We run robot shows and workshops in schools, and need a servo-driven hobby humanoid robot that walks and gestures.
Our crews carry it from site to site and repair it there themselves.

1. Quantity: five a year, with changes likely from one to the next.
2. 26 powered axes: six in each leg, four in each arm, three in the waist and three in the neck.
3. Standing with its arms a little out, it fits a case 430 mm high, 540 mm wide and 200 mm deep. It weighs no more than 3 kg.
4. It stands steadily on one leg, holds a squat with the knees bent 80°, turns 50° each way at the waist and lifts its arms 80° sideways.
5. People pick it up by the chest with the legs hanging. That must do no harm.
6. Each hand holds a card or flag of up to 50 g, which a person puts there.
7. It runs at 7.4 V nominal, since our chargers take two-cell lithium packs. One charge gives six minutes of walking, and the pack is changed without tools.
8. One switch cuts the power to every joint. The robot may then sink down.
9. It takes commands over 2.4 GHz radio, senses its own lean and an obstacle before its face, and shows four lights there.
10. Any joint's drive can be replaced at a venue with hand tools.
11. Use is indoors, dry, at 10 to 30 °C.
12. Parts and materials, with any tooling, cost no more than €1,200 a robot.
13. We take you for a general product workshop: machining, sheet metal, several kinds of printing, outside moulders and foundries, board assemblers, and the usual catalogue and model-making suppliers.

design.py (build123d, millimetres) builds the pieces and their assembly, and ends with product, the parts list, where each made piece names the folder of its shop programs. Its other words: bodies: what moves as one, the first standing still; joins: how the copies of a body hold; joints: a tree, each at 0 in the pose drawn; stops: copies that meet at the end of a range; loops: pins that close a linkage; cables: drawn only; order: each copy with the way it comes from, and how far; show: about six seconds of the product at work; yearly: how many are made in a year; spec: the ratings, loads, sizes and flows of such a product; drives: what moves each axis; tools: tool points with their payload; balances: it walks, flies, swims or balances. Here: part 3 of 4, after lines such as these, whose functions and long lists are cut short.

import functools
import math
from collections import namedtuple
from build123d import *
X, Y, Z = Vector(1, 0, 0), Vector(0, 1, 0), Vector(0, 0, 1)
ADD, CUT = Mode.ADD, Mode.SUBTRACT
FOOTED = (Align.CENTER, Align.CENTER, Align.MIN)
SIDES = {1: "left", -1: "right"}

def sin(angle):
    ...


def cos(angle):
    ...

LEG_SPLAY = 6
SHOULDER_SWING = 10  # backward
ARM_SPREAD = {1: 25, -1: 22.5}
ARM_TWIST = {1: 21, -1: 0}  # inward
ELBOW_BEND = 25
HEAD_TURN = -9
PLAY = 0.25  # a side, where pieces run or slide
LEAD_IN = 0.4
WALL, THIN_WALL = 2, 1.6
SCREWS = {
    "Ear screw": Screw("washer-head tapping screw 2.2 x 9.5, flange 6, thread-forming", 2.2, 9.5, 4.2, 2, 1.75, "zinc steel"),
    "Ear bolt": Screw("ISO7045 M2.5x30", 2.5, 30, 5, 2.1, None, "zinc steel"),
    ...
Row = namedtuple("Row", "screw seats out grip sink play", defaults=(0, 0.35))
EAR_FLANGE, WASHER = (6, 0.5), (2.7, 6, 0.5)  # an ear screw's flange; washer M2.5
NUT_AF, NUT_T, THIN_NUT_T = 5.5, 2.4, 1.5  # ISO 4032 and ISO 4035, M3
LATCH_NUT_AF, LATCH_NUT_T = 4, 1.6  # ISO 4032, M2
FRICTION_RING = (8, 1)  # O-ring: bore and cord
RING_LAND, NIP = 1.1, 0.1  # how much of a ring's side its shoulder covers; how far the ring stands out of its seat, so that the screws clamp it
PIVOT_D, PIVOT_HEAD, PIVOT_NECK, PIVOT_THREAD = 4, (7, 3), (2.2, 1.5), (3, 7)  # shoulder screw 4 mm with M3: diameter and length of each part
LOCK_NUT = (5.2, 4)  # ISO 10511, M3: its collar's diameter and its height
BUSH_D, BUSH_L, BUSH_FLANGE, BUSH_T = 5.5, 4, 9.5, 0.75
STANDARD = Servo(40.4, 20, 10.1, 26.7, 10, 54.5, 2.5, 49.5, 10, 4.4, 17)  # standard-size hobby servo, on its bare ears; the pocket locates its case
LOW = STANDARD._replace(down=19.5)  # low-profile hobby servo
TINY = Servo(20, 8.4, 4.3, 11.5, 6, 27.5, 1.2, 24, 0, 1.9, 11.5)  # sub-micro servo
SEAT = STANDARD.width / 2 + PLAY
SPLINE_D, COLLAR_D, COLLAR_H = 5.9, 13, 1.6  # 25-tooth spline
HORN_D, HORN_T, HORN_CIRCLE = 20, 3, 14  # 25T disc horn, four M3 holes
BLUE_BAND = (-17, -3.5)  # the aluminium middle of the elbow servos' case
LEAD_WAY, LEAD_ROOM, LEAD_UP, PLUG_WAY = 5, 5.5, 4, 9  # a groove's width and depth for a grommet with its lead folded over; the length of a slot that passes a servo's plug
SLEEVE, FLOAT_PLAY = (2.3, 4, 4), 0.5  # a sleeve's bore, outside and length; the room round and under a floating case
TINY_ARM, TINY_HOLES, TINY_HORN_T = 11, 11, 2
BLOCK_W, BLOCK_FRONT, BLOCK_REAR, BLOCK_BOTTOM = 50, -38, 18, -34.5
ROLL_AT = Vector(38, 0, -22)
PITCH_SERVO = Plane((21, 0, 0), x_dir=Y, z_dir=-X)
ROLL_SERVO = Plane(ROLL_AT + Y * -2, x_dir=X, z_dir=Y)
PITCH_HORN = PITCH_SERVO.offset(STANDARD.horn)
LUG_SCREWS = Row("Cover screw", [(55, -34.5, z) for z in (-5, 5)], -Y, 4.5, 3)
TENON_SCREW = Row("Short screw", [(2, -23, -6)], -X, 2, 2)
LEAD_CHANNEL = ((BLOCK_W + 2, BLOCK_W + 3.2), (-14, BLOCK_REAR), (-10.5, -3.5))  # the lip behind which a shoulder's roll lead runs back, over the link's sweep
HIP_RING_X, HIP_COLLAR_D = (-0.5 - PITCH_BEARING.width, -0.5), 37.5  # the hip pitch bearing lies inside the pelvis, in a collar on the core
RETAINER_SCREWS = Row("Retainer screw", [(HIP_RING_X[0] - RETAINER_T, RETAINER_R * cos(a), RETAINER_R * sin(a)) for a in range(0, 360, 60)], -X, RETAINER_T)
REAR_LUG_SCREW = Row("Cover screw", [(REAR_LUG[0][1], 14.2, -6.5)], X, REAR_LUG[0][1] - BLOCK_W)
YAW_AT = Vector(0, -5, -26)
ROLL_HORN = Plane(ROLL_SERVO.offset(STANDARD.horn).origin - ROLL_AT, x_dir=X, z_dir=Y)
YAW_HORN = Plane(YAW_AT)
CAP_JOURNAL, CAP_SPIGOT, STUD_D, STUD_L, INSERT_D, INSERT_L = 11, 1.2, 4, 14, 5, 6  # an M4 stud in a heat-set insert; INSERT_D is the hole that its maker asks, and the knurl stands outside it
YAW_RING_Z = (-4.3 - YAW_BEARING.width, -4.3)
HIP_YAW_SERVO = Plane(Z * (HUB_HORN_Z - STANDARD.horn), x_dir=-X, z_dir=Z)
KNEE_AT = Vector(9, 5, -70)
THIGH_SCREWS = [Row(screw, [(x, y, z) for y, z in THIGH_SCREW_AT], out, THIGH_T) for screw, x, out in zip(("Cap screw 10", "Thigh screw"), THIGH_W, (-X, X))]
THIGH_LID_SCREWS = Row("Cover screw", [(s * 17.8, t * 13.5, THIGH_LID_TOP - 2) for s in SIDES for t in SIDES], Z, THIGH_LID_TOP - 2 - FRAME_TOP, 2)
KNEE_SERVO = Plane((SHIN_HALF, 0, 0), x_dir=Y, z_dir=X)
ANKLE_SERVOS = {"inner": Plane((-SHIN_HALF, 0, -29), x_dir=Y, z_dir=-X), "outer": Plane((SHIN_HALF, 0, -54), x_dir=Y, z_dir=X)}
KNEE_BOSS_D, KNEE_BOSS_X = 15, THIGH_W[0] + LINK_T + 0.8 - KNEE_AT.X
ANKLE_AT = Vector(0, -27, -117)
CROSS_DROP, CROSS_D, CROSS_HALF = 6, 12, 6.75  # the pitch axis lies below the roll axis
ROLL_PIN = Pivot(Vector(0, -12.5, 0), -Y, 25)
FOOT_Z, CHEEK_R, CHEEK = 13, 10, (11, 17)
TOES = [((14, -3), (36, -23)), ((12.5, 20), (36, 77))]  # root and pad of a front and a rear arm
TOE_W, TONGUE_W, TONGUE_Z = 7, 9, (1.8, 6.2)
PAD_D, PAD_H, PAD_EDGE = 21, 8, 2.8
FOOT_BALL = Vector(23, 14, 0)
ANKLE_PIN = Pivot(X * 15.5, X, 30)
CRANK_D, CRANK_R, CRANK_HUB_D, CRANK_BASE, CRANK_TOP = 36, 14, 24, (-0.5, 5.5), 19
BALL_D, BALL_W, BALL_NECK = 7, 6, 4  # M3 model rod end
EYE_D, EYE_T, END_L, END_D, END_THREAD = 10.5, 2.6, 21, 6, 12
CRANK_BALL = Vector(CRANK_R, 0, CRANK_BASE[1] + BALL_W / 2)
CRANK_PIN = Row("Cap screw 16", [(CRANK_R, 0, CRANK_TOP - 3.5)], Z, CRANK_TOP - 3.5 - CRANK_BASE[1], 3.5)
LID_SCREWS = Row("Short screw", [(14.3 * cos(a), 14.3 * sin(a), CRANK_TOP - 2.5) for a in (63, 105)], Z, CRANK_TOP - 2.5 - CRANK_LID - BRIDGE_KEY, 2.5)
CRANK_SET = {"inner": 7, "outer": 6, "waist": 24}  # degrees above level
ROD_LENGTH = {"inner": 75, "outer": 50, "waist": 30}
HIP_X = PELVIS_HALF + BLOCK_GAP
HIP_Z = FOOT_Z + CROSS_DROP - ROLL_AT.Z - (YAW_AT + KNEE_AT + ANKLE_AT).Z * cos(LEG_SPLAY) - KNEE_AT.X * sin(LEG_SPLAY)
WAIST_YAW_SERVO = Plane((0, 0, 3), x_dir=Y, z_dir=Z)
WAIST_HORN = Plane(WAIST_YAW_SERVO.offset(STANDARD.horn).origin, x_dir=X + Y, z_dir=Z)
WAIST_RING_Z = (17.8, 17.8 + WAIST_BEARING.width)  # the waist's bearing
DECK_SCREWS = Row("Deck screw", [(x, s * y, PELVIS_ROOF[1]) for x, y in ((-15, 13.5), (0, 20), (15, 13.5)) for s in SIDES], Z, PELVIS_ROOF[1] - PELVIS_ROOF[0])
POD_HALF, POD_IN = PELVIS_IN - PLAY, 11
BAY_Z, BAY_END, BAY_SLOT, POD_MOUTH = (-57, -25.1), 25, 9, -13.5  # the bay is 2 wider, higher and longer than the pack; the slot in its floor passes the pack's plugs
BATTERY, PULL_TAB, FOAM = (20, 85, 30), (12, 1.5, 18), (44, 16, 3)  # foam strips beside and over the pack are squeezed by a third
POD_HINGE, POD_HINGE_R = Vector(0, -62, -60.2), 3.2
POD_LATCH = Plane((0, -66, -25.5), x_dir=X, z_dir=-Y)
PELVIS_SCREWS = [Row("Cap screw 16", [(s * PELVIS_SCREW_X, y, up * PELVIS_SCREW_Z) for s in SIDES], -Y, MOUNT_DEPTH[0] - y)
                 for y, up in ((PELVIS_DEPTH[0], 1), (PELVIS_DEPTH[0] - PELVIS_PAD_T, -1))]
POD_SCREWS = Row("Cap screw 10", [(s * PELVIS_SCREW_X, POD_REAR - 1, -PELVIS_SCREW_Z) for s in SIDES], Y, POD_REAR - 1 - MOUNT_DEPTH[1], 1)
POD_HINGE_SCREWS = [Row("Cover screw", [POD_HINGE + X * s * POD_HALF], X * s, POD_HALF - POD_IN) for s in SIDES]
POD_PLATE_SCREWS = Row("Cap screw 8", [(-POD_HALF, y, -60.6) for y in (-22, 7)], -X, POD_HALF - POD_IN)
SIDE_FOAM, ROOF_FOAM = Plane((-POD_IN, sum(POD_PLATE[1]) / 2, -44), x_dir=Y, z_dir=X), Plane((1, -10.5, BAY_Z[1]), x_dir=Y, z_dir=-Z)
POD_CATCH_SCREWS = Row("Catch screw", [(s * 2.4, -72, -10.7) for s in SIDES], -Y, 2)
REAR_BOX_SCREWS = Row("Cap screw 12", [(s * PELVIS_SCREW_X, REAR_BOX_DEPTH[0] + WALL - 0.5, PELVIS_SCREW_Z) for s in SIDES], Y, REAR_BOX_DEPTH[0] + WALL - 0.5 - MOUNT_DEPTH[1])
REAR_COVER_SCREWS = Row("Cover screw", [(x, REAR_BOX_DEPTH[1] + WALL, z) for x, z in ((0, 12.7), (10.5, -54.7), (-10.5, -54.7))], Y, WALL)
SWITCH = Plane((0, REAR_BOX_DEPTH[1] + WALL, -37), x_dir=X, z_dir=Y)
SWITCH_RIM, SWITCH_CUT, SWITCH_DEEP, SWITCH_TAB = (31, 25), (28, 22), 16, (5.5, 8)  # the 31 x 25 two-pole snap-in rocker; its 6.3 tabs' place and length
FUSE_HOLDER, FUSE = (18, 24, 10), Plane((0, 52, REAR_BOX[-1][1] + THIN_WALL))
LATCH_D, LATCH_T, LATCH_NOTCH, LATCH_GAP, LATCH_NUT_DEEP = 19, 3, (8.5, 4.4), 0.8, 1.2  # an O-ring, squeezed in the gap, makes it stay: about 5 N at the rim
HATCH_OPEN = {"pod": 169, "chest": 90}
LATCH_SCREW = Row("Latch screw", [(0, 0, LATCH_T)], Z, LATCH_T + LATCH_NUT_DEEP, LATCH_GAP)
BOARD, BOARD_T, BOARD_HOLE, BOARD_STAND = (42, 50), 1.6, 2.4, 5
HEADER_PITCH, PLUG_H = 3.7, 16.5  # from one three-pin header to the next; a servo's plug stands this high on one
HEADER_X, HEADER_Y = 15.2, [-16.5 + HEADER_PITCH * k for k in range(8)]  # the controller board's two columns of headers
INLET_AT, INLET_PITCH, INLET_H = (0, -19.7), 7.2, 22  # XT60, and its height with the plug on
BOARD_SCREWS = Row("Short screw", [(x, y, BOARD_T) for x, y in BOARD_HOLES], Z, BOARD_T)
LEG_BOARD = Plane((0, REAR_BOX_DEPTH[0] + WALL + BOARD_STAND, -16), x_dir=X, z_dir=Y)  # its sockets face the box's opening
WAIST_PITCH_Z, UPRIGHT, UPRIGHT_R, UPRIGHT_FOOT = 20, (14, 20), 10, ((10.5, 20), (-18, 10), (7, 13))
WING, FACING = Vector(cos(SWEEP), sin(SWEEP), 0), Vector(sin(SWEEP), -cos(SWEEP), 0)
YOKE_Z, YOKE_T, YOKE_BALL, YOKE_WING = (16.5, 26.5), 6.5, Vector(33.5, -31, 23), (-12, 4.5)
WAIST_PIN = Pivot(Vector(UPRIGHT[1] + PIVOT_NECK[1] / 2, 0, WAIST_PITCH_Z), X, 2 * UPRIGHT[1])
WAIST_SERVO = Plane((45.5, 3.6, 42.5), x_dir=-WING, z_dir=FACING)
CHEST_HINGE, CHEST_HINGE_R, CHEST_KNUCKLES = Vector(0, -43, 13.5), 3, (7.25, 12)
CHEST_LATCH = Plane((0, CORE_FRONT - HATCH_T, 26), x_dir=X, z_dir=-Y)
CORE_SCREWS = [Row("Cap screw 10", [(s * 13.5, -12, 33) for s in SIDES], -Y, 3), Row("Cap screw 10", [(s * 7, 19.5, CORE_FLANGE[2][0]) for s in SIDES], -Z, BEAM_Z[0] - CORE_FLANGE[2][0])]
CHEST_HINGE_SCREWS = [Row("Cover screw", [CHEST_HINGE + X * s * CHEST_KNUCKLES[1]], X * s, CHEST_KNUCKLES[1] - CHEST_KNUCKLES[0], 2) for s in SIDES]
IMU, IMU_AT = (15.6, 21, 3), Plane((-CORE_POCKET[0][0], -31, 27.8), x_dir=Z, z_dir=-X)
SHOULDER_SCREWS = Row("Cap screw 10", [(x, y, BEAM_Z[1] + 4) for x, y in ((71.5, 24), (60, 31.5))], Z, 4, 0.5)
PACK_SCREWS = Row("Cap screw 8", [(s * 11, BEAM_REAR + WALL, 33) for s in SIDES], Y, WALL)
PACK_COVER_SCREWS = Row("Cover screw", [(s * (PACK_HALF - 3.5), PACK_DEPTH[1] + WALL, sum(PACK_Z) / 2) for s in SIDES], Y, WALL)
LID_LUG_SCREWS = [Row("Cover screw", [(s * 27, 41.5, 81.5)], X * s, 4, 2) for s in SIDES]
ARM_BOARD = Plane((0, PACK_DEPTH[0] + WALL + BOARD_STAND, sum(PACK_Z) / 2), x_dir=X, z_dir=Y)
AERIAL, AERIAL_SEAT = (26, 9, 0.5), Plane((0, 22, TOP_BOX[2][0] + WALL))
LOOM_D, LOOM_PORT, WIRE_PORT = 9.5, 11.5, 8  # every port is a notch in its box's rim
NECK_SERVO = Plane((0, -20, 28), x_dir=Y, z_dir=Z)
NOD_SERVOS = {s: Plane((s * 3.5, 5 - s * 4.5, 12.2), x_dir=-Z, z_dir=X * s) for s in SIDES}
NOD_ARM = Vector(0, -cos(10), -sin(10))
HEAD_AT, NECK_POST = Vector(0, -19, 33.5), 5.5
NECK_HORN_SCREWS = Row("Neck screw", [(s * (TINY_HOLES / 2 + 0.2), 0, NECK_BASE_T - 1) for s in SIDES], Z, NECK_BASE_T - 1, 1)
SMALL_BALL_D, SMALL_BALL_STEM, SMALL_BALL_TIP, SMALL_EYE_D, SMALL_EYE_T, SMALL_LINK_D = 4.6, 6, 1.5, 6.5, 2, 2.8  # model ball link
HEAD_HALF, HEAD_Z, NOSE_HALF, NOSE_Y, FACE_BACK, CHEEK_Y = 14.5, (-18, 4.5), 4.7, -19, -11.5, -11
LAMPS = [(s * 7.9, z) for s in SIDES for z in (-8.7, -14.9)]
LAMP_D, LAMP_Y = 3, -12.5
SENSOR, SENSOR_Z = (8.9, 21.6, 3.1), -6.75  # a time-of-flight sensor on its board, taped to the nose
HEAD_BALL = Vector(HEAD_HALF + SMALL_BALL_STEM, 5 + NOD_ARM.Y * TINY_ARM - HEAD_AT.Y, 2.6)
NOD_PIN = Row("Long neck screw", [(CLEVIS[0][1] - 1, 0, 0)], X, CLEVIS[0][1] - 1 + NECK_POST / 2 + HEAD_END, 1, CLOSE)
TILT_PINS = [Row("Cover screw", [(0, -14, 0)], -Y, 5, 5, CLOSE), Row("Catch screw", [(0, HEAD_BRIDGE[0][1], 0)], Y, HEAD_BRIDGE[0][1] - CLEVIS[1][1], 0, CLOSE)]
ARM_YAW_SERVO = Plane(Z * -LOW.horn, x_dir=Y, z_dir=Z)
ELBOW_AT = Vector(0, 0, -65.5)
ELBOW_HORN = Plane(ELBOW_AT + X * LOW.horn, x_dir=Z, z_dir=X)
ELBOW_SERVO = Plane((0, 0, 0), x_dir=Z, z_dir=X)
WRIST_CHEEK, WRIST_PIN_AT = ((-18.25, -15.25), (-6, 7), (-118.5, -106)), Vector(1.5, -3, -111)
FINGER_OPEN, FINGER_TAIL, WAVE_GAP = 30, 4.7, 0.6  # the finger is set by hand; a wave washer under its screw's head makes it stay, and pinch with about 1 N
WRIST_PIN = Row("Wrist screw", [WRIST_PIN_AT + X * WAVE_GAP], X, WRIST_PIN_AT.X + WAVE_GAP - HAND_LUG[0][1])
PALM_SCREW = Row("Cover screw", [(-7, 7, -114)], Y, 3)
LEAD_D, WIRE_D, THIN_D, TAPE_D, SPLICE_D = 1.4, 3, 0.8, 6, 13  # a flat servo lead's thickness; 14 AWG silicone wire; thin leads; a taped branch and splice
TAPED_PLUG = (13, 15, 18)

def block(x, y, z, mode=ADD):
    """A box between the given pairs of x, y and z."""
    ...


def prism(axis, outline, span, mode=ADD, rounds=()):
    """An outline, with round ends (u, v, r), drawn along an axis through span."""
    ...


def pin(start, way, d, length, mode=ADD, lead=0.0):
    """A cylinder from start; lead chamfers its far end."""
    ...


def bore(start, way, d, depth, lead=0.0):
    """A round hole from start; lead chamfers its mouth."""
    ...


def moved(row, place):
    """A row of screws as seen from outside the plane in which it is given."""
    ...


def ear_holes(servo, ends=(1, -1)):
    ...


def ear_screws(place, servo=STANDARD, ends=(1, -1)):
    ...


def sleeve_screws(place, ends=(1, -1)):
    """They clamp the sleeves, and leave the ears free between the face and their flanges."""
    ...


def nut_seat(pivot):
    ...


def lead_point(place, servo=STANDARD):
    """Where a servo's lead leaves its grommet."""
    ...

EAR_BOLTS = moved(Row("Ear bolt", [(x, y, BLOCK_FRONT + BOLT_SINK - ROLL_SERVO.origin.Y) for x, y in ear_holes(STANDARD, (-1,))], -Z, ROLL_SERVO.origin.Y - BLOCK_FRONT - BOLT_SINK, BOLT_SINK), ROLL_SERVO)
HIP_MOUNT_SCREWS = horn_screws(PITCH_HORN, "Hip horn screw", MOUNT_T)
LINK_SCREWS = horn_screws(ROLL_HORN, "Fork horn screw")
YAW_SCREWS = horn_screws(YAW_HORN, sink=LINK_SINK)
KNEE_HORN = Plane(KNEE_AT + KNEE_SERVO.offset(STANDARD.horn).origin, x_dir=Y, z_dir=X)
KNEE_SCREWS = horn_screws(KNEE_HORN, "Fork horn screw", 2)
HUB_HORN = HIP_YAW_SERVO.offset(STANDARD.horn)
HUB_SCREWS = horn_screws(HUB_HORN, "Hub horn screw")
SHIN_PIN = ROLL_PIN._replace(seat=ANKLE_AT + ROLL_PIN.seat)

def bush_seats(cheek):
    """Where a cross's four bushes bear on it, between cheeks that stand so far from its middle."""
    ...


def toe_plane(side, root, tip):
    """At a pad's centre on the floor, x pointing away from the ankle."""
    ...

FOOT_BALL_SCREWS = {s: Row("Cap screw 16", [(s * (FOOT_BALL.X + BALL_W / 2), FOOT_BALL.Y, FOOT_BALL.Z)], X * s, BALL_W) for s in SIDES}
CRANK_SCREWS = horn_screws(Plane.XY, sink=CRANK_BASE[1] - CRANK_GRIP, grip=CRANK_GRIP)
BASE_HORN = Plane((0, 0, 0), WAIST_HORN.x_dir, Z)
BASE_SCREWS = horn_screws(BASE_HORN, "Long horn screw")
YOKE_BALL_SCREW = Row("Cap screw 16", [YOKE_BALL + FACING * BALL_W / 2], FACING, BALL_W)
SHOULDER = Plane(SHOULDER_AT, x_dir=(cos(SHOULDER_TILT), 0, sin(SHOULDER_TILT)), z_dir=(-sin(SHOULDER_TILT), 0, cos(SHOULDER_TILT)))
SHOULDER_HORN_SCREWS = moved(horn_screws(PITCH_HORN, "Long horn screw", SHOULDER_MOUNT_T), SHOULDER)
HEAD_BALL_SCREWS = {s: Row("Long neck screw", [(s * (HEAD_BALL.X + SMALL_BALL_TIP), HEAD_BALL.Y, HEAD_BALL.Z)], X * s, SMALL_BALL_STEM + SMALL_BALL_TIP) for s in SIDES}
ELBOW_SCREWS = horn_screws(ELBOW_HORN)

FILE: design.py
# ================================================================ bought pieces
def servo_case(servo, band=None):
    middle, far = servo.short - servo.length / 2, servo.short - servo.length
    half, big = servo.width / 2, servo is not TINY
    with BuildPart() as case:
        block((far, servo.short), (-half, half), (-servo.down, servo.up))
        chamfer(case.edges().filter_by(Axis.Z), servo.width * 0.04)
        if big:
            prism("y", [(far, servo.up), (far, servo.up - 2.5), (far + 9, servo.up)], (-half, half), CUT)
            for z in [band] if band else [(-3.8, -3.5), (2.5 - servo.down, 2.8 - servo.down)]:  # seams between lid, middle and floor
                with BuildSketch(Plane.XY.offset(z[0])):
                    with Locations((middle, 0)):
                        Rectangle(servo.length, servo.width)
                        Rectangle(servo.length - 2, servo.width - 2, mode=CUT)
                extrude(amount=z[1] - z[0], mode=CUT)
            block((servo.short - 1, servo.short + 2), (-2.2, 2.2), (LEAD_UP - servo.down - 1.2, LEAD_UP - servo.down + 1.2))  # the lead's grommet
        with BuildSketch():
            with Locations((middle, 0)):
                RectangleRounded(servo.ears, servo.width * 0.94, servo.width * 0.08)
            with Locations(*ear_holes(servo)):
                Circle(servo.hole / 2, mode=CUT)
            if big:  # each hole is open to the ear's end
                with Locations(*[(middle + end * servo.ears / 2, y) for end in SIDES for _, y in ear_holes(servo, (end,))]):
                    Rectangle(servo.hole, servo.hole / 2, mode=CUT)
        extrude(amount=servo.ear_t)
        pin((0, 0, servo.up), Z, COLLAR_D if big else 8, COLLAR_H)
        bore((0, 0, servo.up + COLLAR_H), -Z, (SPLINE_D if big else 3.9) + 0.1, 4)
    return case.part


def make_servo_case():
    return servo_case(STANDARD)


def make_low_servo_case():
    return servo_case(LOW)


def make_elbow_servo_case():
    return servo_case(LOW, BLUE_BAND)


def make_elbow_servo_middle():
    """The aluminium middle of the case, which cools the motor."""
    with BuildPart() as middle:
        with BuildSketch(Plane.XY.offset(BLUE_BAND[0])):
            with Locations((LOW.short - LOW.length / 2, 0)):
                RectangleRounded(LOW.length, LOW.width, 1)
                Rectangle(LOW.length - 2, LOW.width - 2, mode=CUT)
        extrude(amount=BLUE_BAND[1] - BLUE_BAND[0])
        block((LOW.short - 1, LOW.short + 2), (-2.2, 2.2), (BLUE_BAND[0], LEAD_UP - LOW.down + 1.2), CUT)
    return middle.part


def make_neck_servo_case():
    return servo_case(TINY)


def make_servo_output():
    """The spline with its disc horn and sunk centre screw."""
    top, collar = STANDARD.horn, STANDARD.up + COLLAR_H
    with BuildPart() as output:
        pin((0, 0, collar - 3.9), Z, SPLINE_D, 5)
        pin((0, 0, collar + 0.2), Z, 9, top - collar - 0.2)
        pin((0, 0, top - HORN_T), Z, HORN_D, HORN_T)
        bore((0, 0, top), -Z, 5.8, 0.4)
        for x, y, _ in CRANK_SCREWS.seats:
            bore((x, y, top), -Z, 3, HORN_T)
    return output.part


def neck_output(pins):
    """A sub-micro servo's shaft with a plastic arm; pins: its holes' places along x."""
    collar, low = TINY.up + COLLAR_H, TINY.horn - TINY_HORN_T
    with BuildPart() as output:
        pin((0, 0, collar - 3.9), Z, 3.9, 5)
        pin((0, 0, collar + 0.2), Z, 6, TINY.horn - collar - 0.2)
        for x in pins:
            prism("z", [(0, -2.8), (x, -2), (x, 2), (0, 2.8)], (low, TINY.horn), rounds=[(x, 0, 2)])
        for x in pins:
            bore((x, 0, TINY.horn), -Z, 1.35, TINY_HORN_T)
    return output.part


def make_neck_yaw_output():
    return neck_output([x for x, _, _ in NECK_HORN_SCREWS.seats])


def make_neck_nod_output():
    return neck_output([TINY_ARM])


def make_screw(name):
    screw = SCREWS[name]
    r, head, socket = screw.d / 2, screw.head / 2, screw.finish == "blackened steel"
    tip, point = (0.1 * screw.d, 0.8 * screw.d) if screw.pilot and not socket else (r - 0.35, 0.35)
    crown = [(head, screw.high - 0.3), (head - 0.3, screw.high)] if screw.high == screw.d else [(head, screw.high * 0.3), (head * 0.85, screw.high * 0.7), (head * 0.55, screw.high)]
    top, outline = (0, [(r, -screw.high), (head, 0)]) if screw.countersunk else (screw.high, [(r, 0), (head, 0), *crown])
    with BuildPart() as part:
        with BuildSketch(Plane.XZ):
            Polygon((0, -screw.length), (tip, -screw.length), (r, point - screw.length), *outline, (0, top), align=None)
        revolve(axis=Axis.Z)
        if name == "Ear screw":
            pin((0, 0, 0), Z, *EAR_FLANGE)
        with BuildSketch(Plane.XY.offset(top)):
            if socket:
                RegularPolygon(1.25 if screw.high == screw.d else 1, 6, major_radius=False)
            else:
                Rectangle(head, 0.2 * screw.d)
                Rectangle(0.2 * screw.d, head)
        extrude(amount=-screw.high * (1 if screw.countersunk else 0.55), mode=CUT)
    return part.part


def make_nut(flats, thick, d):
    with BuildPart() as nut:
        with BuildSketch():
            RegularPolygon(flats / 2, 6, major_radius=False)
            Circle(d / 2, mode=CUT)
        extrude(amount=thick)
    return nut.part


def make_lock_nut():
    with BuildPart() as nut:
        add(make_nut(NUT_AF, NUT_T, 3))
        pin(Z * NUT_T, Z, LOCK_NUT[0], LOCK_NUT[1] - NUT_T, lead=LEAD_IN)
        bore((0, 0, 0), Z, 3, LOCK_NUT[1])
    return nut.part


def make_washer(thick):
    inside, outside, _ = WASHER
    with BuildPart() as washer:
        pin((0, 0, 0), Z, outside, thick)
        bore((0, 0, 0), Z, inside, thick)
    return washer.part


def make_ear_sleeve():
    inside, outside, length = SLEEVE
    with BuildPart() as sleeve:
        pin((0, 0, 0), -Z, outside, length)
        bore((0, 0, 0), -Z, inside, length)
    return sleeve.part


def make_pivot_screw(length):
    """A shoulder screw; its head bears on z = 0."""
    with BuildPart() as screw:
        pin((0, 0, 0), Z, *PIVOT_HEAD, lead=0.3)
        pin((0, 0, 0), -Z, PIVOT_D - 0.02, length, lead=0.1)
        pin(Z * -length, -Z, *PIVOT_NECK)
        pin(Z * (-length - PIVOT_NECK[1]), -Z, PIVOT_THREAD[0], PIVOT_THREAD[1] - PIVOT_NECK[1], lead=0.3)
        with BuildSketch(Plane.XY.offset(PIVOT_HEAD[1])):
            RegularPolygon(1, 6, major_radius=False)
        extrude(amount=-PIVOT_HEAD[1] / 2, mode=CUT)
    return screw.part


def make_bush():
    """Its flange bears on z = 0; the bore is as it comes out once pressed in."""
    with BuildPart() as bush:
        pin((0, 0, 0), Z, BUSH_FLANGE, BUSH_T)
        pin((0, 0, 0), -Z, BUSH_D, BUSH_L - BUSH_T, lead=0.3)
        bore(Z * BUSH_T, -Z, PIVOT_D + 0.03, BUSH_L)
    return bush.part


def make_inner_ring(bearing):
    with BuildPart() as ring:
        pin((0, 0, 0), Z, bearing.bore + 2 * RING_LAND + 0.2, bearing.width)
        bore((0, 0, 0), Z, bearing.bore, bearing.width)
    return ring.part


def make_outer_ring(bearing):
    """With its two shields."""
    with BuildPart() as ring:
        pin((0, 0, 0), Z, bearing.outside, bearing.width)
        for start, way in (((0, 0, 0), Z), (Z * bearing.width, -Z)):
            bore(start, way, bearing.outside - 2 * RING_LAND - 0.2, PLAY)
        bore((0, 0, 0), Z, bearing.bore + 2 * RING_LAND + 0.3, bearing.width)
    return ring.part


def make_friction_ring():
    inside, cord = FRICTION_RING
    with BuildPart() as ring:
        Torus((inside + cord) / 2, cord / 2)
    return ring.part


def make_rod(length, d=3):
    with BuildPart() as rod:
        pin((0, 0, 0), -Z, d, length)
    return rod.part


def make_insert():
    with BuildPart() as insert:
        pin((0, 0, 0), -Z, INSERT_D, INSERT_L)
        bore((0, 0, 0), -Z, STUD_D, INSERT_L)
    return insert.part


def make_rod_end():
    """A moulded eye round its ball; the ball's bore runs along z, the shank along +x."""
    with BuildPart() as end:
        for x, wide, thick in ((3, 6, EYE_T), (10, END_D - 0.6, 4.2), (END_L, END_D, END_D)):
            with BuildSketch(Plane.YZ.offset(x)):
                RectangleRounded(wide, thick, thick * 0.45)
        loft(ruled=True)
        Cylinder(EYE_D / 2, EYE_T)
        Sphere(BALL_D / 2 + 0.03, mode=CUT)
        bore((END_L, 0, 0), -X, 3, END_THREAD)
    return end.part


def make_rod_end_ball():
    with BuildPart() as ball:
        Sphere(BALL_D / 2)
        Cylinder(BALL_NECK / 2, BALL_W)
        Cylinder(BALL_D, BALL_W, mode=Mode.INTERSECT)
        Cylinder(1.52, BALL_W + 1, mode=CUT)
    return ball.part


def nod_ball(side):
    """The ball on a nodding servo's arm, in the neck's frame."""
    return NOD_SERVOS[side].offset(TINY.horn + SMALL_BALL_STEM).origin + NOD_ARM * TINY_ARM


NECK_LINK_L = (HEAD_AT + HEAD_BALL - nod_ball(1)).length


def make_neck_link():
    with BuildPart() as link:
        pin((2, 0, 0), X, SMALL_LINK_D, NECK_LINK_L - 4)
        with Locations((0, 0, 0), (NECK_LINK_L, 0, 0)):
            Cylinder(SMALL_EYE_D / 2, SMALL_EYE_T)
            Sphere(SMALL_BALL_D / 2 + 0.03, mode=CUT)
    return link.part


def make_neck_ball():
    """A brass ball on a stem with a hexagon collar; the stem points to -z."""
    with BuildPart() as ball:
        Sphere(SMALL_BALL_D / 2)
        block((-3, 3), (-3, 3), (SMALL_BALL_TIP, 3), CUT)
        pin((0, 0, 0), -Z, 2.7, SMALL_BALL_STEM)
        with BuildSketch(Plane.XY.offset(1.2 - SMALL_BALL_STEM)):
            RegularPolygon(2, 6, major_radius=False)
        extrude(amount=1)
        Cylinder(0.88, 3 * SMALL_BALL_STEM, mode=CUT)
    return ball.part


def make_lamp():
    with BuildPart() as lamp:
        pin((0, 0, 0), Z, LAMP_D + 0.8, 1)
        pin((0, 0, 0), Z, LAMP_D, 3.7)
        with Locations((0, 0, 3.7)):
            Sphere(LAMP_D / 2 - 0.01)
        block((-1.5, 1.5), (-0.25, 0.25), (-4, 0))
    return lamp.part


def make_sensor():
    """A time-of-flight distance sensor: a chip with two windows, on a board, that looks along +z."""
    wide, long, high = SENSOR
    with BuildPart() as sensor:
        Box(wide, long, BOARD_T, align=FOOTED)
        block((-2.5, 2.5), (-1.3, 1.3), (0, high))
        for x in (-1.5, 1.5):
            bore((x, 0, high), -Z, 1, 0.3)
    return sensor.part


def make_brick(size):
    """A pack, module or fuse holder in its sleeve."""
    with BuildPart() as brick:
        Box(*size, align=FOOTED)
        fillet(brick.edges().filter_by(Axis.Y), 1)
    return brick.part


def make_battery():
    """The pack, with a tab of tape folded up in front of its nose."""
    (wide, out, high), nose, root = PULL_TAB, -BATTERY[1] / 2, 6
    with BuildPart() as battery:
        add(make_brick(BATTERY))
        prism("x", [(nose, root), (nose - out, root), (nose - out, root + high), (nose - out + 0.5, root + high), (nose - out + 0.5, root + 0.5), (nose, root + 0.5)], (-wide / 2, wide / 2))
    return battery.part


def make_foam():
    """Its front end is cut on the slant, so that the pack rides up it."""
    long, wide, thick = FOAM
    with BuildPart() as foam:
        prism("y", [(-long / 2, 0), (long / 2, 0), (long / 2, thick), (6 - long / 2, thick), (-long / 2, 0.5)], (-wide / 2, wide / 2))
    return foam.part


def make_aerial():
    with BuildPart() as aerial:
        Box(*AERIAL, align=FOOTED)
    return aerial.part


def make_taped_plug():
    """A plug and its socket, wrapped in tape; the lead runs through along z."""
    with BuildPart() as taped:
        Box(*TAPED_PLUG)
        fillet(taped.edges(), 4)
        Cylinder(WIRE_D / 2 + 0.3, TAPED_PLUG[2], mode=CUT)
    return taped.part


def make_cable_tie(size):
    """Closed round a loom or lead that runs along z, with its head toward +x."""
    r = size.round / 2 - 0.3
    with BuildPart() as tie:
        with Locations((r + size.head[0] / 2 + size.thick / 2, 0, 0)):
            Box(*size.head)
            fillet(tie.edges().filter_by(Axis.X), size.thick)
            Box(size.head[0], 2 * size.thick, size.width + 0.6, mode=CUT)
            Box(size.head[0], size.thick, size.width + 0.6)  # the tail, cut flush
        Cylinder(r + size.thick, size.width)
        Cylinder(r, size.width, mode=CUT)
    return tie.part


def make_switch():
    with BuildPart() as switch:
        Box(*SWITCH_RIM, 2, align=FOOTED)
        block((-SWITCH_CUT[0] / 2, SWITCH_CUT[0] / 2), (0.15 - SWITCH_CUT[1] / 2, SWITCH_CUT[1] / 2 - 0.15), (-SWITCH_DEEP, 0))
        prism("y", [(-12, 2), (12, 2), (12, 2.4), (0, 3), (-12, 6)], (-10, 10))  # the rocker, switched on
        place, long = SWITCH_TAB
        for side in SIDES:
            end = side * SWITCH_CUT[0] / 2
            prism("y", [(end, -WALL), (end + side * 0.6, -WALL - 0.1), (end, -8)], (-3, 3))  # snap wedges
        with Locations((0, 0, -SWITCH_DEEP - long)):
            with GridLocations(2 * place, 2 * place, 2, 2):
                Box(0.8, 6.3, long, align=FOOTED)
    return switch.part


# ================================================================ where each copy stands, what it moves with, and how it goes in
PLACES, BODIES = {}, {"pelvis": []}
JOINTS, STOPS, LOOPS, DRIVES, JOINS, CABLES, FRAMES = [], [], [], [], [], [], {}


def on_side(plane, side):
    """A plane of the left side, as it lies on the given side."""
    return Plane(*(flip(v, side) for v in (plane.origin, plane.x_dir, plane.z_dir)))


def flip(v, side):
    x, y, z = v
    return Vector(side * x, y, z)


class Link:
    """A body and its frame. Points and planes are given as for the left side."""

    def __init__(self, name, place, side=1):
        self.name, self.place, self.side = name, place, side
        FRAMES.setdefault(name, self)

    def point(self, p):
        return (self.place * Pos(flip(p, self.side))).position

    def way(self, v):
        return self.point(v) - self.place.position

    def plane(self, plane):
        return Plane(self.point(plane.origin), self.way(plane.x_dir), self.way(plane.z_dir))

    def child(self, name, at, x=0, y=0, z=0):
        return Link(name, self.place * Pos(flip(at, self.side)) * Rot(x, y * self.side, z * self.side), self.side)

    def sided(self, side):
        return Link(self.name, self.place, side)

    def copy(self, piece, plane=None):
        PLACES.setdefault(piece, []).append(self.plane(plane).location if plane else self.place)
        name = f"{piece}-{len(PLACES[piece])}"
        BODIES.setdefault(self.name, []).append(name)
        return name

    def put(self, copies, way=Z, travel=40):
        return {"put": [copies] if isinstance(copies, str) else copies, "from": rounded(self.way(way)), "travel": travel}

    def screws(self, row):
        names = [self.copy(row.screw, Plane(seat, z_dir=row.out)) for seat in row.seats]
        return self.put(names, row.out, SCREWS[row.screw].length + 2)


def rounded(v):
    return [round(c, 5) for c in v]


def group(name, steps):
    return {"group": name, "steps": steps}


def hinge(name, on, moves, at, axis, limits, pose=0):
    """A hinge through a point of the moving link; on the right side it turns the mirrored way."""
    JOINTS.append({"name": name, "type": "hinge", "on": on.name, "moves": moves.name, "at": rounded(moves.point(at)),
                   "axis": rounded(moves.way(axis) * moves.side), "range": [limits[0] - pose, limits[1] - pose]})


RATINGS = {"Servo": (2.0, 375), "Strong servo": (3.2, 460), "Hip roll servo": (6.0, 375), "Low servo": (1.2, 500), "Elbow servo": (1.2, 500),
           "Neck yaw": (0.07, 600), "Neck nod": (0.07, 600)}  # at 7.4 V: stall N m, degrees a second
ROD_SHARE = 0.75  # of a crank's torque, what is left after the rod's slant and its balls' friction


def servo(kind, joint, holder, place, driven, horn, ends=(1, -1), way=None, floats=False):
    """Puts a servo into its holder, with its horn on the driven link, and lists its drive."""
    size = LOW if kind in ("Low servo", "Elbow servo") else TINY if kind.startswith("Neck") else STANDARD
    case = holder.copy("Neck servo case" if size is TINY else f"{kind} case", place)
    output = driven.copy(f"{kind} output", horn.offset(-size.horn))
    middle = [holder.copy("Elbow servo middle", place)] if kind == "Elbow servo" else []
    stall, speed = RATINGS[kind]
    DRIVES.append({"joint": joint, "by": [case, output], "rated": round(stall / 3, 3), "peak": stall, "speed": speed, "brake": False})
    row = sleeve_screws(place, ends) if floats else ear_screws(place, size, ends)
    sleeves = [holder.put([holder.copy("Ear sleeve", Plane(seat, z_dir=row.out)) for seat in row.seats], row.out, 6)] if floats else []
    return [holder.put([case, output, *middle], way or place.z_dir, size.down + 8), *sleeves, holder.screws(row)]


def differential(axes, horns, crank):
    """Two servos that work a pair of axes through rods: together they pitch, against each other they roll. axes: the rods' lever on each."""
    # They share the cranks' stroke too, so the controller keeps to pitch + 2 x roll <= 42 degrees at an ankle, and to pitch + roll <= 22 at the waist and 24 at the neck.
    for (axis, lever), other, horn in zip(axes.items(), list(axes)[::-1], horns):
        drive = next(d for d in DRIVES if d["joint"] == horn)
        gain = len(horns) * ROD_SHARE * lever / crank
        drive.update({"joint": axis, "with": other, "rated": round(drive["rated"] * gain, 2), "peak": round(drive["peak"] * gain, 2), "speed": round(drive["speed"] * crank / lever)})


def pushrod(name, kind, crank, top, anchor, low):
    """A rod with two rod ends, between a ball on the crank and a ball on the anchor; top and low are the balls' planes in their links."""
    rod = Link(name, Location())
    ends = [crank.plane(top), anchor.plane(low)]
    along = (ends[1].origin - ends[0].origin).normalized()
    middle = (ends[0].origin + ends[1].origin) / 2
    steps = [rod.put(rod.copy(f"Rod {ROD_LENGTH[kind]}", Plane(middle - along * ROD_LENGTH[kind] / 2, z_dir=-along)))]
    for end, way, owner, local in zip(ends, (along, -along), (crank, anchor), (top, low)):
        square = (end.z_dir - way * end.z_dir.dot(way)).normalized()
        steps.append(rod.put(rod.copy("Jam nut", Plane(end.origin + way * END_L, square, way)), -way, 15))
        steps.append(rod.put([rod.copy("Rod end", Plane(end.origin, way, square)), owner.copy("Rod end ball", local)], -way, 15))
    JOINTS.append({"name": name, "type": "ball", "on": crank.name, "moves": name, "at": rounded(ends[0].origin), "axis": rounded(along), "range": [-90, 90]})
    LOOPS.append({"between": [name, anchor.name], "type": "ball", "at": rounded(ends[1].origin)})
    return [group(name, steps), crank.put(f"@{name}", top.z_dir)]


def crank_drive(name, kind, motor, holder, place, level, anchor, ball):
    """A servo with its crank and pushrod. Gives the steps before and after the anchor is in place."""
    horn = Plane(place.offset(STANDARD.horn).origin, level * cos(CRANK_SET[kind]) + Z * sin(CRANK_SET[kind]), place.z_dir)
    frame = holder.plane(horn)
    hand = 1 if frame.y_dir.Z > 0 else -1  # the bridge lies on top
    crank = Link(f"{name} crank", frame.location)
    letter = "A" if hand > 0 else "B"

    def turned(row):
        return row._replace(seats=[(x, hand * y, z) for x, y, z in row.seats])

    JOINTS.append({"name": crank.name, "type": "hinge", "on": holder.name, "moves": crank.name, "at": rounded(frame.origin), "axis": rounded(frame.z_dir * hand)})
    first = [*servo(motor, crank.name, holder, place, crank, Plane.XY), crank.put(crank.copy(f"Crank base {letter}")), crank.screws(CRANK_SCREWS)]
    last = [*pushrod(f"{name} rod", kind, crank, Plane(CRANK_BALL), anchor, Plane(ball.seats[0] - ball.out * BALL_W / 2, z_dir=ball.out)),
            anchor.screws(ball), crank.put(crank.copy(f"Crank lid {letter}")), crank.screws(CRANK_PIN), crank.screws(turned(LID_SCREWS))]
    return first, last


def cap(link, host, at, out, slot):
    """Gives the step that sets the insert, and those that screw the cap into it."""
    place = Plane(at, slot, out)
    head, stud, insert = link.copy("Pivot cap", place), link.copy("Stud", place.offset(STUD_L - INSERT_L - CAP_SPIGOT)), link.copy("Insert", place.offset(-CAP_SPIGOT))
    JOINS.extend([[stud, head, "glue"], [insert, host, "press"]])
    return link.put(insert, out, 15), [group(head.lower(), [link.put(head), link.put(stud, -out, 15)]), link.put(f"@{head.lower()}", out, 20)]


def bushed(link, piece, cheek):
    """Gives the steps that press a cross's bushes in, and set it into its fork."""
    body, name = link.copy(piece), link.name
    steps = [link.put(body)]
    for seat in bush_seats(cheek):
        steps.append(link.put(link.copy("Bush", seat), seat.z_dir, 8))
        JOINS.append([steps[-1]["put"][0], body, "press"])
    return [group(name, steps), link.put(f"@{name}", -Z)]


def pivot(link, screw):
    """A shoulder screw, and its lock nut, which is run up until it just touches the fork."""
    return [link.put(link.copy(f"Pivot screw {screw.length}", Plane(screw.seat, z_dir=screw.out)), screw.out, screw.length + 10),
            link.put(link.copy("Lock nut", Plane(nut_seat(screw), z_dir=-screw.out)), -screw.out, 10)]


def rings(name, inner, outer, place):
    return [inner.copy(f"{name} bearing inner ring", place), outer.copy(f"{name} bearing outer ring", place)]


def servo_block(name, mount, origin, swing, spread, pitch_range, roll_range, slot, core_piece, hood, hip=False):
    """A shoulder or hip: gives its mount's link, its block and its roll link, the steps that build the block, and those that fix the link to it."""
    side = mount.side
    fixed = Link(mount.name, mount.place * on_side(origin, side).location * Rot(0, 0, 0 if side > 0 else 180), side)
    core = fixed.child(f"{name} block", (0, 0, 0), x=swing)
    link = core.child(f"{name} link", ROLL_AT, y=-spread)
    hinge(f"{name} pitch", mount, core, (0, 0, 0), -X, pitch_range, -swing)
    hinge(f"{name} roll", core, link, (0, 0, 0), -Y, roll_range, spread)
    ears = [Plane(ROLL_SERVO.from_local_coords((x, y, STANDARD.ear_t)), Z, Y) for x, y in ear_holes(STANDARD, (-1,))]
    body = core.copy(core_piece)
    insert, journal = cap(core, body, ROLL_AT + Y * BLOCK_FRONT, -Y, (cos(slot), 0, sin(slot)))
    steps = [core.put(body), insert,
             *servo("Hip roll servo" if hip else "Servo", f"{name} roll", core, ROLL_SERVO, link, ROLL_HORN, ends=(1,)), core.screws(EAR_BOLTS),
             core.put([core.copy("Ear washer", ear) for ear in ears], Y, 20), core.put([core.copy("Ear nut", ear.offset(WASHER[2])) for ear in ears], Y, 20),
             *servo("Servo", f"{name} pitch", core, PITCH_SERVO, fixed, PITCH_HORN, (-1,) if hip else (1, -1), Z, floats=hip),
             core.put(core.copy(hood)), core.screws(LUG_SCREWS), core.screws(TENON_SCREW)]
    return fixed, core, link, steps, [link.screws(LINK_SCREWS), *journal]

def leg(side):
    hand = SIDES[side]
    box, hood, fork = ("Dark block core right", "Dark block hood right", "Dark roll link") if side < 0 else ("Hip core left", "Hip hood left", "Roll link")
    seat, core, link, block_steps, fixing = servo_block(f"{hand} hip", PELVIS.sided(side), Plane((HIP_X, 0, 0)), 0, LEG_SPLAY, (-60, 60), (-10, 40), -36, box, hood, hip=True)
    thigh = link.child(f"{hand} thigh", YAW_AT)
    shin = thigh.child(f"{hand} shin", KNEE_AT)
    ankle = shin.child(f"{hand} ankle cross", ANKLE_AT, y=LEG_SPLAY)
    foot = ankle.child(f"{hand} foot", Z * -CROSS_DROP)
    hinge(f"{hand} hip yaw", link, thigh, (0, 0, 0), Z, (-45, 45))
    hinge(f"{hand} knee", thigh, shin, (0, 0, 0), X, (0, 90))
    hinge(f"{hand} ankle roll", shin, ankle, (0, 0, 0), Y, (-20, 20), LEG_SPLAY)
    hinge(f"{hand} ankle pitch", ankle, foot, (0, 0, 0), -X, (-30, 30))

    sole = foot.sided(1)
    foot_steps = [foot.put(foot.copy("Foot"))]
    for place in (toe_plane(s, *toe) for s in SIDES for toe in TOES):
        foot_steps += [sole.put(sole.copy("Pad nut", place.offset(TONGUE_Z[0])), -Z, 10), sole.put(sole.copy("Foot pad", place), place.x_dir, 20),
                       sole.put(sole.copy("Pad lock nut", place.offset(PAD_H)), Z, 10), sole.screws(Row("Pad screw", [place.offset(SCREWS["Pad screw"].length + 0.5).origin], Z, 0))]
    cranks = [crank_drive(f"{hand} {kind} ankle", kind, "Strong servo", shin, ANKLE_SERVOS[kind], -Y, foot, FOOT_BALL_SCREWS[s]._replace(seats=[Vector(FOOT_BALL_SCREWS[s].seats[0])])) for kind, s in (("inner", -1), ("outer", 1))]
    differential({f"{hand} ankle pitch": FOOT_BALL.Y, f"{hand} ankle roll": FOOT_BALL.X}, [f"{hand} {kind} ankle crank" for kind in ANKLE_SERVOS], CRANK_R)
    pitch_rings = rings("Pitch", seat, core, Plane(X * HIP_RING_X[0], z_dir=X))
    hip_steps = [*block_steps, core.screws(REAR_LUG_SCREW), seat.put(seat.copy("Pitch spacer", Plane((0, 0, 0), X, Z * side)), -X), seat.put(pitch_rings, -X),
                 core.put(core.copy("Pitch retainer", Plane((0, 0, 0), X, Z * side)), -X), core.screws(RETAINER_SCREWS),
                 seat.put(seat.copy("Hip mount", Plane((0, 0, 0), X, Z * side)), -X), seat.screws(HIP_MOUNT_SCREWS)]
    yaw = link.child(link.name, YAW_AT)
    thigh_steps = [thigh.put(thigh.copy(f"Thigh frame {hand}")), *servo("Servo", f"{hand} hip yaw", thigh, HIP_YAW_SERVO, yaw, HUB_HORN, floats=True),
                   yaw.put(yaw.copy("Yaw hub")), yaw.put(rings("Yaw", yaw, thigh, Plane(Z * YAW_RING_Z[0]))), thigh.put(thigh.copy(f"Thigh lid {hand}")), thigh.screws(THIGH_LID_SCREWS),
                   yaw.put(yaw.copy("Yaw collar")), link.put(link.copy(fork)), yaw.screws(HUB_SCREWS)]
    blade = shin.copy(f"Shin {hand}")
    insert, journal = cap(shin, blade, X * KNEE_BOSS_X, -X, Y)
    steps = [shin.put(blade), insert, *servo("Strong servo", f"{hand} knee", shin, KNEE_SERVO, thigh, KNEE_HORN), *cranks[0][0], *cranks[1][0],
             *bushed(ankle, "Ankle cross", CHEEK[0]), *pivot(shin, SHIN_PIN),
             group(f"{hand} foot", foot_steps), foot.put(f"@{hand} foot", -Z), *pivot(sole, ANKLE_PIN), *cranks[0][1], *cranks[1][1],
             thigh.put(thigh.copy(f"Thigh cover {hand}")), thigh.screws(KNEE_SCREWS), *journal,
             group(f"{hand} thigh", thigh_steps), thigh.put(f"@{hand} thigh", Z, 50), *(thigh.screws(row) for row in THIGH_SCREWS),
             group(f"{hand} hip", hip_steps), link.put(f"@{hand} hip", Z, 50), *fixing]
    return [group(f"{hand} leg", steps), seat.put(f"@{hand} leg", X)]


def arm(side):
    hand, chest = SIDES[side], CHEST.sided(side)
    seat, _, link, block_steps, fixing = servo_block(f"{hand} shoulder", chest, SHOULDER, SHOULDER_SWING, ARM_SPREAD[side], (-90, 90), (0, 90), -58 if side > 0 else -30, f"Block core {hand}", f"Block hood {hand}")
    upper = link.child(f"{hand} upper arm", YAW_AT, z=-ARM_TWIST[side])
    fore = upper.child(f"{hand} forearm", ELBOW_AT, x=-ELBOW_BEND)
    hinge(f"{hand} arm yaw", link, upper, (0, 0, 0), -Z, (-90, 90), ARM_TWIST[side])
    hinge(f"{hand} elbow", upper, fore, (0, 0, 0), -X, (0, 100), ELBOW_BEND)
    finger = fore.child(f"{hand} finger", (0, 0, 0))
    palm, paddle, washer = fore.copy(f"Palm {hand}"), finger.copy(f"Finger {hand}"), fore.copy("Wave washer", Plane(WRIST_PIN_AT, z_dir=X))
    hinge(finger.name, fore, finger, WRIST_PIN_AT, -X, (0, FINGER_OPEN))
    JOINTS[-1].update(holds_by=[washer, paddle])
    STOPS.extend({"joint": finger.name, "at": angle, "between": [paddle, palm]} for angle in (0, FINGER_OPEN))
    fore_steps = [fore.put(fore.copy(f"Forearm {hand}")), *servo("Elbow servo", f"{hand} elbow", fore, ELBOW_SERVO, upper, ELBOW_HORN),
                  fore.put(palm, -Y), fore.screws(PALM_SCREW), fore.put(paddle, -Y), fore.put(washer, X, 10), fore.screws(WRIST_PIN)]
    block_steps += [seat.put(chest.copy(f"Shoulder mount {hand}"), -X), chest.screws(SHOULDER_HORN_SCREWS)]
    steps = [upper.put(upper.copy(f"Upper arm {hand}")), *servo("Low servo", f"{hand} arm yaw", upper, ARM_YAW_SERVO, link, YAW_HORN),
             link.put(link.copy("Roll link")), link.screws(YAW_SCREWS),
             group(f"{hand} forearm", fore_steps), upper.put(f"@{hand} forearm", -X), upper.screws(ELBOW_SCREWS),
             group(f"{hand} shoulder", block_steps), link.put(f"@{hand} shoulder", Z, 50), *fixing]
    return [group(f"{hand} arm", steps), chest.put(f"@{hand} arm", X), chest.screws(SHOULDER_SCREWS)]


def neck():
    frame = CHEST.child("neck", NECK_SERVO.offset(TINY.horn).origin, z=HEAD_TURN)
    clevis = frame.child("neck cross", HEAD_AT)
    head = clevis.child("head", (0, 0, 0))
    hinge("neck yaw", CHEST, frame, (0, 0, 0), Z, (-45, 45), HEAD_TURN)
    hinge("neck pitch", frame, clevis, (0, 0, 0), X, (-20, 20))
    hinge("neck roll", clevis, head, (0, 0, 0), Y, (-12, 12))
    lamps = [head.copy("Lamp", Plane((x, LAMP_Y, z), Z, -Y)) for x, z in LAMPS]
    sensor, shell = head.copy("Sensor", Plane((0, NOSE_Y, SENSOR_Z), X, -Y)), head.copy("Head")
    JOINS.extend([part, shell, "glue"] for part in (*lamps, sensor))
    steps = [*servo("Neck yaw", "neck yaw", CHEST, NECK_SERVO, frame, Plane.XY), frame.put(frame.copy("Neck frame")), frame.screws(NECK_HORN_SCREWS)]
    links = []
    for side, place in NOD_SERVOS.items():
        name = f"{SIDES[side]} neck"
        horn = Link(f"{name} horn", frame.plane(Plane(place.offset(TINY.horn).origin, NOD_ARM, place.z_dir)).location)
        JOINTS.append({"name": horn.name, "type": "hinge", "on": frame.name, "moves": horn.name, "at": rounded(horn.point((0, 0, 0))), "axis": rounded(frame.way(-X))})
        steps += servo("Neck nod", horn.name, frame, place, horn, Plane.XY)
        low, top = Plane((TINY_ARM, 0, SMALL_BALL_STEM)), Plane(flip(HEAD_BALL, side), Y, X * side)
        start, end = horn.point(low.origin), head.point(top.origin)
        link, along = Link(f"{name} link", Location()), (end - start).normalized()
        square = frame.way(X) - along * frame.way(X).dot(along)
        JOINTS.append({"name": link.name, "type": "ball", "on": horn.name, "moves": link.name, "at": rounded(start), "axis": rounded(along), "range": [-90, 90]})
        LOOPS.append({"between": [link.name, head.name], "type": "ball", "at": rounded(end)})
        links += [frame.put([link.copy("Neck link", Plane(start, along, square)), horn.copy("Neck ball", low), head.copy("Neck ball", top)], X * side, 20),
                  horn.screws(Row("Nod arm screw", [low.origin + Z * SMALL_BALL_TIP], Z, 0)), head.screws(HEAD_BALL_SCREWS[side])]
    differential({"neck pitch": HEAD_BALL.Y, "neck roll": HEAD_BALL.X}, [f"{hand} neck horn" for hand in SIDES.values()], TINY_ARM)
    eye, tilt_pins = clevis.copy("Neck cross"), [clevis.screws(row) for row in TILT_PINS]
    JOINS.extend([step["put"][0], eye, "glue"] for step in tilt_pins)  # each is driven until the head just swings free, and locked there with a drop of glue
    return [*steps, clevis.put(eye), clevis.screws(NOD_PIN),
            group("head", [head.put(shell), head.put(lamps, Y, 12)]), head.put("@head"), *tilt_pins, head.put(sensor, -Y, 12), *links]  # the sensor covers the front pin


def hatch(name, link, housing, catch, knuckle, hinge_screws, screwed_to_door, latch, turn):
    """A hatch that drops open once the notch of its latch, set at turn, is brought under the catch."""
    door = link.child(f"{name} hatch", (0, 0, 0))
    disc = door.child(f"{name} latch", (0, 0, 0))
    leaf, knob = door.copy(door.name.capitalize()), disc.copy("Latch", Plane(latch.origin, (cos(turn), 0, sin(turn)), latch.z_dir))
    screw, release = door.screws(moved(LATCH_SCREW, latch)), 90 - turn
    nut, ring = door.copy("Latch nut", Plane(latch.offset(-LATCH_NUT_DEEP - LATCH_NUT_T).origin, Z, latch.z_dir)), door.copy("Friction ring", latch.offset(LATCH_GAP / 2))
    JOINS.append([screw["put"][0], nut, "glue"])  # thread locker, which keeps the squeeze of the ring as set and can be undone
    hinge(door.name, link, door, knuckle, X, (0, HATCH_OPEN[name]))
    JOINTS[-1].update(after={disc.name: release}, holds_by=[knob, catch])
    JOINTS.append({"name": disc.name, "type": "hinge", "on": door.name, "moves": disc.name, "at": rounded(door.point(latch.origin)), "axis": rounded(door.way(latch.z_dir)), "holds_by": [ring, knob]})
    STOPS.extend({"joint": door.name, "at": angle, "between": [leaf, housing]} for angle in (0, HATCH_OPEN[name]))
    lock = {"at": JOINTS[-1]["at"], "axis": JOINTS[-1]["axis"], "angle": release}
    return [group(door.name, [door.put(leaf), door.put(nut, Z, 15)]), door.put(f"@{door.name}", -Y), *((door if screwed_to_door else link).screws(row) for row in hinge_screws),
            door.put(ring, -Y), {**disc.put(knob, -Y), "turn": lock}, screw]


def glued(link, piece, plane, host, way):
    name = link.copy(piece, plane)
    JOINS.append([name, host, "glue"])  # double-sided tape, which peels off for a change
    return link.put(name, way)


def mounted_board(link, piece, board):
    return [link.put(link.copy(piece, board), Y, 50), link.screws(moved(BOARD_SCREWS, board))]


PELVIS = Link("pelvis", Pos(0, 0, HIP_Z))
BASE = PELVIS.child("waist base", WAIST_HORN.origin)
WAIST = BASE.child("waist cross", Z * (WAIST_PITCH_Z + CROSS_DROP))
CHEST = WAIST.child("chest", (0, 0, 0))


def robot():
    """Places every copy, and gives the order of assembly."""
    hinge("waist yaw", PELVIS, BASE, (0, 0, 0), Z, (-60, 60))
    hinge("waist pitch", BASE, WAIST, Z * -CROSS_DROP, X, (-20, 20))
    hinge("waist roll", WAIST, CHEST, (0, 0, 0), Y, (-20, 20))
    pod = [PELVIS.put(PELVIS.copy("Pod")), *servo("Servo", "waist yaw", PELVIS, WAIST_YAW_SERVO, BASE, BASE_HORN, floats=True),
           {"put": glued(PELVIS, "Foam strip", ROOF_FOAM, "Pod-1", -Z)["put"], "path": [[0, 0, -12], [-30, 0, -12]]},
           group("pod plate", [PELVIS.put(PELVIS.copy("Pod plate")), glued(PELVIS, "Foam strip", SIDE_FOAM, "Pod plate-1", X)]), PELVIS.put("@pod plate", -X), PELVIS.screws(POD_PLATE_SCREWS),
           PELVIS.put(PELVIS.copy("Battery", Plane((POD_IN - BATTERY[0] / 2, BAY_END - PLAY - BATTERY[1] / 2, BAY_Z[0]))), -Y, 100),
           *hatch("pod", PELVIS, "Pod-1", "Pod catch-1", POD_HINGE, POD_HINGE_SCREWS, True, POD_LATCH, 250), PELVIS.put(PELVIS.copy("Pod catch"), -Y), PELVIS.screws(POD_CATCH_SCREWS)]
    switch = PELVIS.copy("Main switch", SWITCH)
    JOINS.append([switch, "Rear cover-1", "snap"])
    yaw = PELVIS.child(BASE.name, (0, 0, 0))
    bearing = [yaw.put(yaw.copy("Waist hub")), yaw.put(rings("Waist", yaw, PELVIS, Plane(Z * WAIST_RING_Z[0]))), PELVIS.put(PELVIS.copy("Deck lid")), PELVIS.screws(DECK_SCREWS)]
    lower = [PELVIS.put(PELVIS.copy("Pelvis frame")), *leg(1), *leg(-1), *(PELVIS.screws(row) for row in PELVIS_SCREWS),
             group("pod", pod), PELVIS.put("@pod", -Z, 50), PELVIS.screws(POD_SCREWS), *bearing, BASE.put(BASE.copy("Waist base")), BASE.screws(BASE_SCREWS),
             PELVIS.put(PELVIS.copy("Rear box"), Y), PELVIS.screws(REAR_BOX_SCREWS), *mounted_board(PELVIS, "Leg board", LEG_BOARD), glued(PELVIS, "Fuse holder", FUSE, "Rear box-1", Y)]
    cranks = [crank_drive(f"{hand} waist", "waist", "Servo", CHEST.sided(side), WAIST_SERVO, -WING, BASE.sided(side), YOKE_BALL_SCREW) for side, hand in SIDES.items()]
    differential({"waist pitch": -YOKE_BALL.Y, "waist roll": YOKE_BALL.X}, [f"{hand} waist crank" for hand in SIDES.values()], CRANK_R)
    front = [CHEST.put(CHEST.copy("Chest core")), *neck()]
    chest = [CHEST.put(CHEST.copy("Chest beam")), *cranks[0][0], *cranks[1][0], group("chest core", front), CHEST.put("@chest core", -Y), *(CHEST.screws(row) for row in CORE_SCREWS),
             glued(CHEST, "Inertial module", IMU_AT, "Chest core-1", -Y), *hatch("chest", CHEST, "Chest core-1", "Chest core-1", CHEST_HINGE, CHEST_HINGE_SCREWS, False, CHEST_LATCH, -30),
             *bushed(WAIST, "Waist cross", UPRIGHT[0]), *pivot(CHEST, ROLL_PIN),
             CHEST.put(CHEST.copy("Backpack"), Y), CHEST.screws(PACK_SCREWS), *mounted_board(CHEST, "Controller board", ARM_BOARD),
             glued(CHEST, "Aerial", AERIAL_SEAT, "Backpack-1", Z), CHEST.put(CHEST.copy("Backpack lid")), *(CHEST.screws(row) for row in LID_LUG_SCREWS)]
    covers = [CHEST.put(CHEST.copy("Backpack cover"), Y), CHEST.screws(PACK_COVER_SCREWS),  # last, when every lead is plugged in
              group("rear cover", [PELVIS.put(PELVIS.copy("Rear cover")), PELVIS.put(switch, Y)]), PELVIS.put("@rear cover", Y), PELVIS.screws(REAR_COVER_SCREWS)]
    return [*lower, group("chest", chest), CHEST.put("@chest"), *pivot(BASE, WAIST_PIN), *cranks[0][1], *cranks[1][1], *arm(1), *arm(-1), *covers]


ORDER = robot()

LEAD, RED, MAROON, ORANGE, YELLOW, TAPE, SPIRAL = "#7a3b22 rubber", "#c8281e rubber", "#7c2a2a rubber", "#f0602a rubber", "#e0b020 rubber", "black rubber", "black plastic"
Spot = namedtuple("Spot", "body at way")  # a point of a cable in the product's frame; without a way it follows its neighbours


def on(link, *points):
    return [Spot(link.name, link.point(p), None) for p in points]


def aimed(link, point, way):
    return [Spot(link.name, link.point(point), link.way(Vector(way).normalized()))]


def laid(spots):
    """Gives each free spot the direction of the arc through it and its neighbours."""
    chords = [b.at - a.at for a, b in zip(spots, spots[1:])]
    ways = [chords[0], *(a / a.length ** 2 + b / b.length ** 2 for a, b in zip(chords, chords[1:])), chords[-1]]
    return [spot._replace(way=spot.way or way.normalized()) for spot, way in zip(spots, ways)]


def back(spots):
    return [spot._replace(way=spot.way and -spot.way) for spot in spots[::-1]]


def cable(d, finish, spots):
    spots = laid(spots)
    CABLES.append({"d": d, "finish": finish, "through": [[body, rounded(at), rounded(way)] for body, at, way in spots]})
    return spots


def strand(loom, k, apart=2.2):
    """The k-th of the leads that lie side by side in a loom."""
    return [spot._replace(at=spot.at + (Y * cos(60 * k) + spot.way.cross(Y) * sin(60 * k)) * apart) for spot in loom]


def plug(link, board, at, high=PLUG_H):
    """A lead that leaves its plug on a board."""
    return [spot for up in (0, high) for spot in aimed(link, board.from_local_coords((*at, BOARD_T + up)), board.z_dir)]


def header(column, row):
    return plug(CHEST, ARM_BOARD, (column * HEADER_X, HEADER_Y[row]))


def inlet(link, board, pole):
    return back(plug(link, board, (INLET_AT[0] + pole * INLET_PITCH / 2, INLET_AT[1]), INLET_H))


def into(link, place, size=STANDARD):
    """A lead that enters a servo's grommet."""
    return aimed(link, lead_point(place, size), -place.x_dir)


def tied(piece, spot, toward=Y):
    """A tie or a plug on a cable."""
    square = Vector(toward) - spot.way * spot.way.dot(Vector(toward))
    ORDER.append({"put": [Link(spot.body, Location()).copy(piece, Plane(spot.at, square, spot.way))], "in_place": "tied"})


LEG_ARCH = {1: [(17, 63.5, -12.5), (31, 62.5, -7), (42, 55, 11), (58, 49, 19), (77, 44, 16), (95, 37, 4)], -1: [(17, 63.5, -11), (35, 63.5, -10), (47, 66, 4), (60, 67, 20), (81, 57, 32), (102, 39, 21)]}
SOCKET_ARCHES = [[(10.5, 64, 1.5), (7, 69.5, -6.5)], [(10, 62, -3), (6, 66, -8)], [(9, 61, -22), (6, 64, -16)], [(12, 61, -21.5)]]  # from the leg board's sockets round into the loom's end
ARM_ARCH = {1: [(23, 76, 63.5), (54, 70, 66), (81, 58, 71.5), (124, 52, 75.5)], -1: [(23, 76, 63.5), (46, 73, 66), (65, 63, 74.5), (92, 52, 84)]}
SHOULDER_LOOP = {1: [(66, 36, 13), (82, 33, -4), (84, 34, -28), (70, 35, -53)], -1: [(38, 40, 31), (62, 37, 13), (64, 37, -16), (44, 39, -43)]}
ARM_LOOP = {1: [(-5, 37, -22), (-21, 16, -29), (-24, -7, -34)], -1: [(-23, 33, -4), (-32, 15, -17), (-28, -8, -28)]}
YAW_LEAD = {1: [(-4, 38, -22), (-2, 29, -31)], -1: [(-3, 42, -15), (0, 33, -30)]}
ELBOW_SPLICE = [(-17, -32, 13), (-7, -36, 5)]
HIP_BRANCH = {1: [(52, 40, 11), (61, 20, -10)], -1: [(57, 52, 29), (69, 34, 11), (65, 17, -12)]}
# A shoulder's roll branch: the loom's spot at which it leaves, and its taped stretch, all of it behind the plane in which the link swings
SHOULDER_BRANCH = {1: (5, [(82, 31, -20), (77, 30, -34), (65, 30, -37)]), -1: (5, [(69, 32, -8), (72, 30, -27), (64, 30, -37)])}
PITCH_BRANCH = {1: [(74, 31, -13), (58, 32, -19)], -1: [(60, 35, 0), (50, 34, -10)]}  # a shoulder's pitch branch, where it is taped
SPARE_LEAD = [(x, BLOCK_REAR + TAPE_D / 2 + PLAY, SEAT) for x in (9, 48)]  # its spare length lies in a taped hank behind the hood
TAPED = {"leg": 3, "arm": 2}  # the spot up to which a loom is taped
# Which spot of the loom, and where the head points. The tie at spot 0 is too large for the port, and takes a pull off the plugs
TIES = {("leg", 1): [(0, Z), (4, Z)], ("leg", -1): [(0, -Z), (4, -Z)], ("arm", 1): [(0, Z), (2, Z)], ("arm", -1): [(0, Z), (1, Z), (2, Z), (9, (-1, 0, 1))]}


def wrap(limb, side, spots):
    """A loom: cloth tape where it leaves the body, then spiral wrap."""
    loom = laid(spots)
    cable(LOOM_D, TAPE, loom[:TAPED[limb] + 1])
    cable(LOOM_D, SPIRAL, loom[TAPED[limb]:])
    for k, toward in TIES[limb, side]:
        tied("Cable tie", loom[k], toward)
    return loom


def hip_roll_branch(block, start, *turns):
    """The taped branch round a hip block's outer end, with the splice of the roll servo's lead; the link stops short of it."""
    lead = lead_point(ROLL_SERVO)
    branch = cable(TAPE_D, TAPE, [start] + on(block, *turns) + aimed(block, lead + Vector(13, 21, 0), -Y))
    splice = cable(SPLICE_D, TAPE, branch[-1:] + aimed(block, lead + Vector(13, 7, 0), -Y))
    return branch + splice[1:] + into(block, ROLL_SERVO)


def shoulder_roll_branch(block, start, *turns):
    """A shoulder's link swings through the hips' way. The splice lies behind the block, and the bare lead runs forward in the core's channel and down to its grommet."""
    (inside, _), (front, rear), (low, high) = LEAD_CHANNEL
    x, z = (BLOCK_W + inside) / 2, (low + high) / 2
    branch = cable(TAPE_D + 1, TAPE, [start] + on(block, *turns))
    return (branch + on(block, (55, 29, -30), (x + 1, 27, -15)) + aimed(block, (x, rear, z), -Y) + aimed(block, (x, front, z), -Y)
            + aimed(block, (x + 3, -21, -15), (0.3, -0.4, -1)) + into(block, ROLL_SERVO))
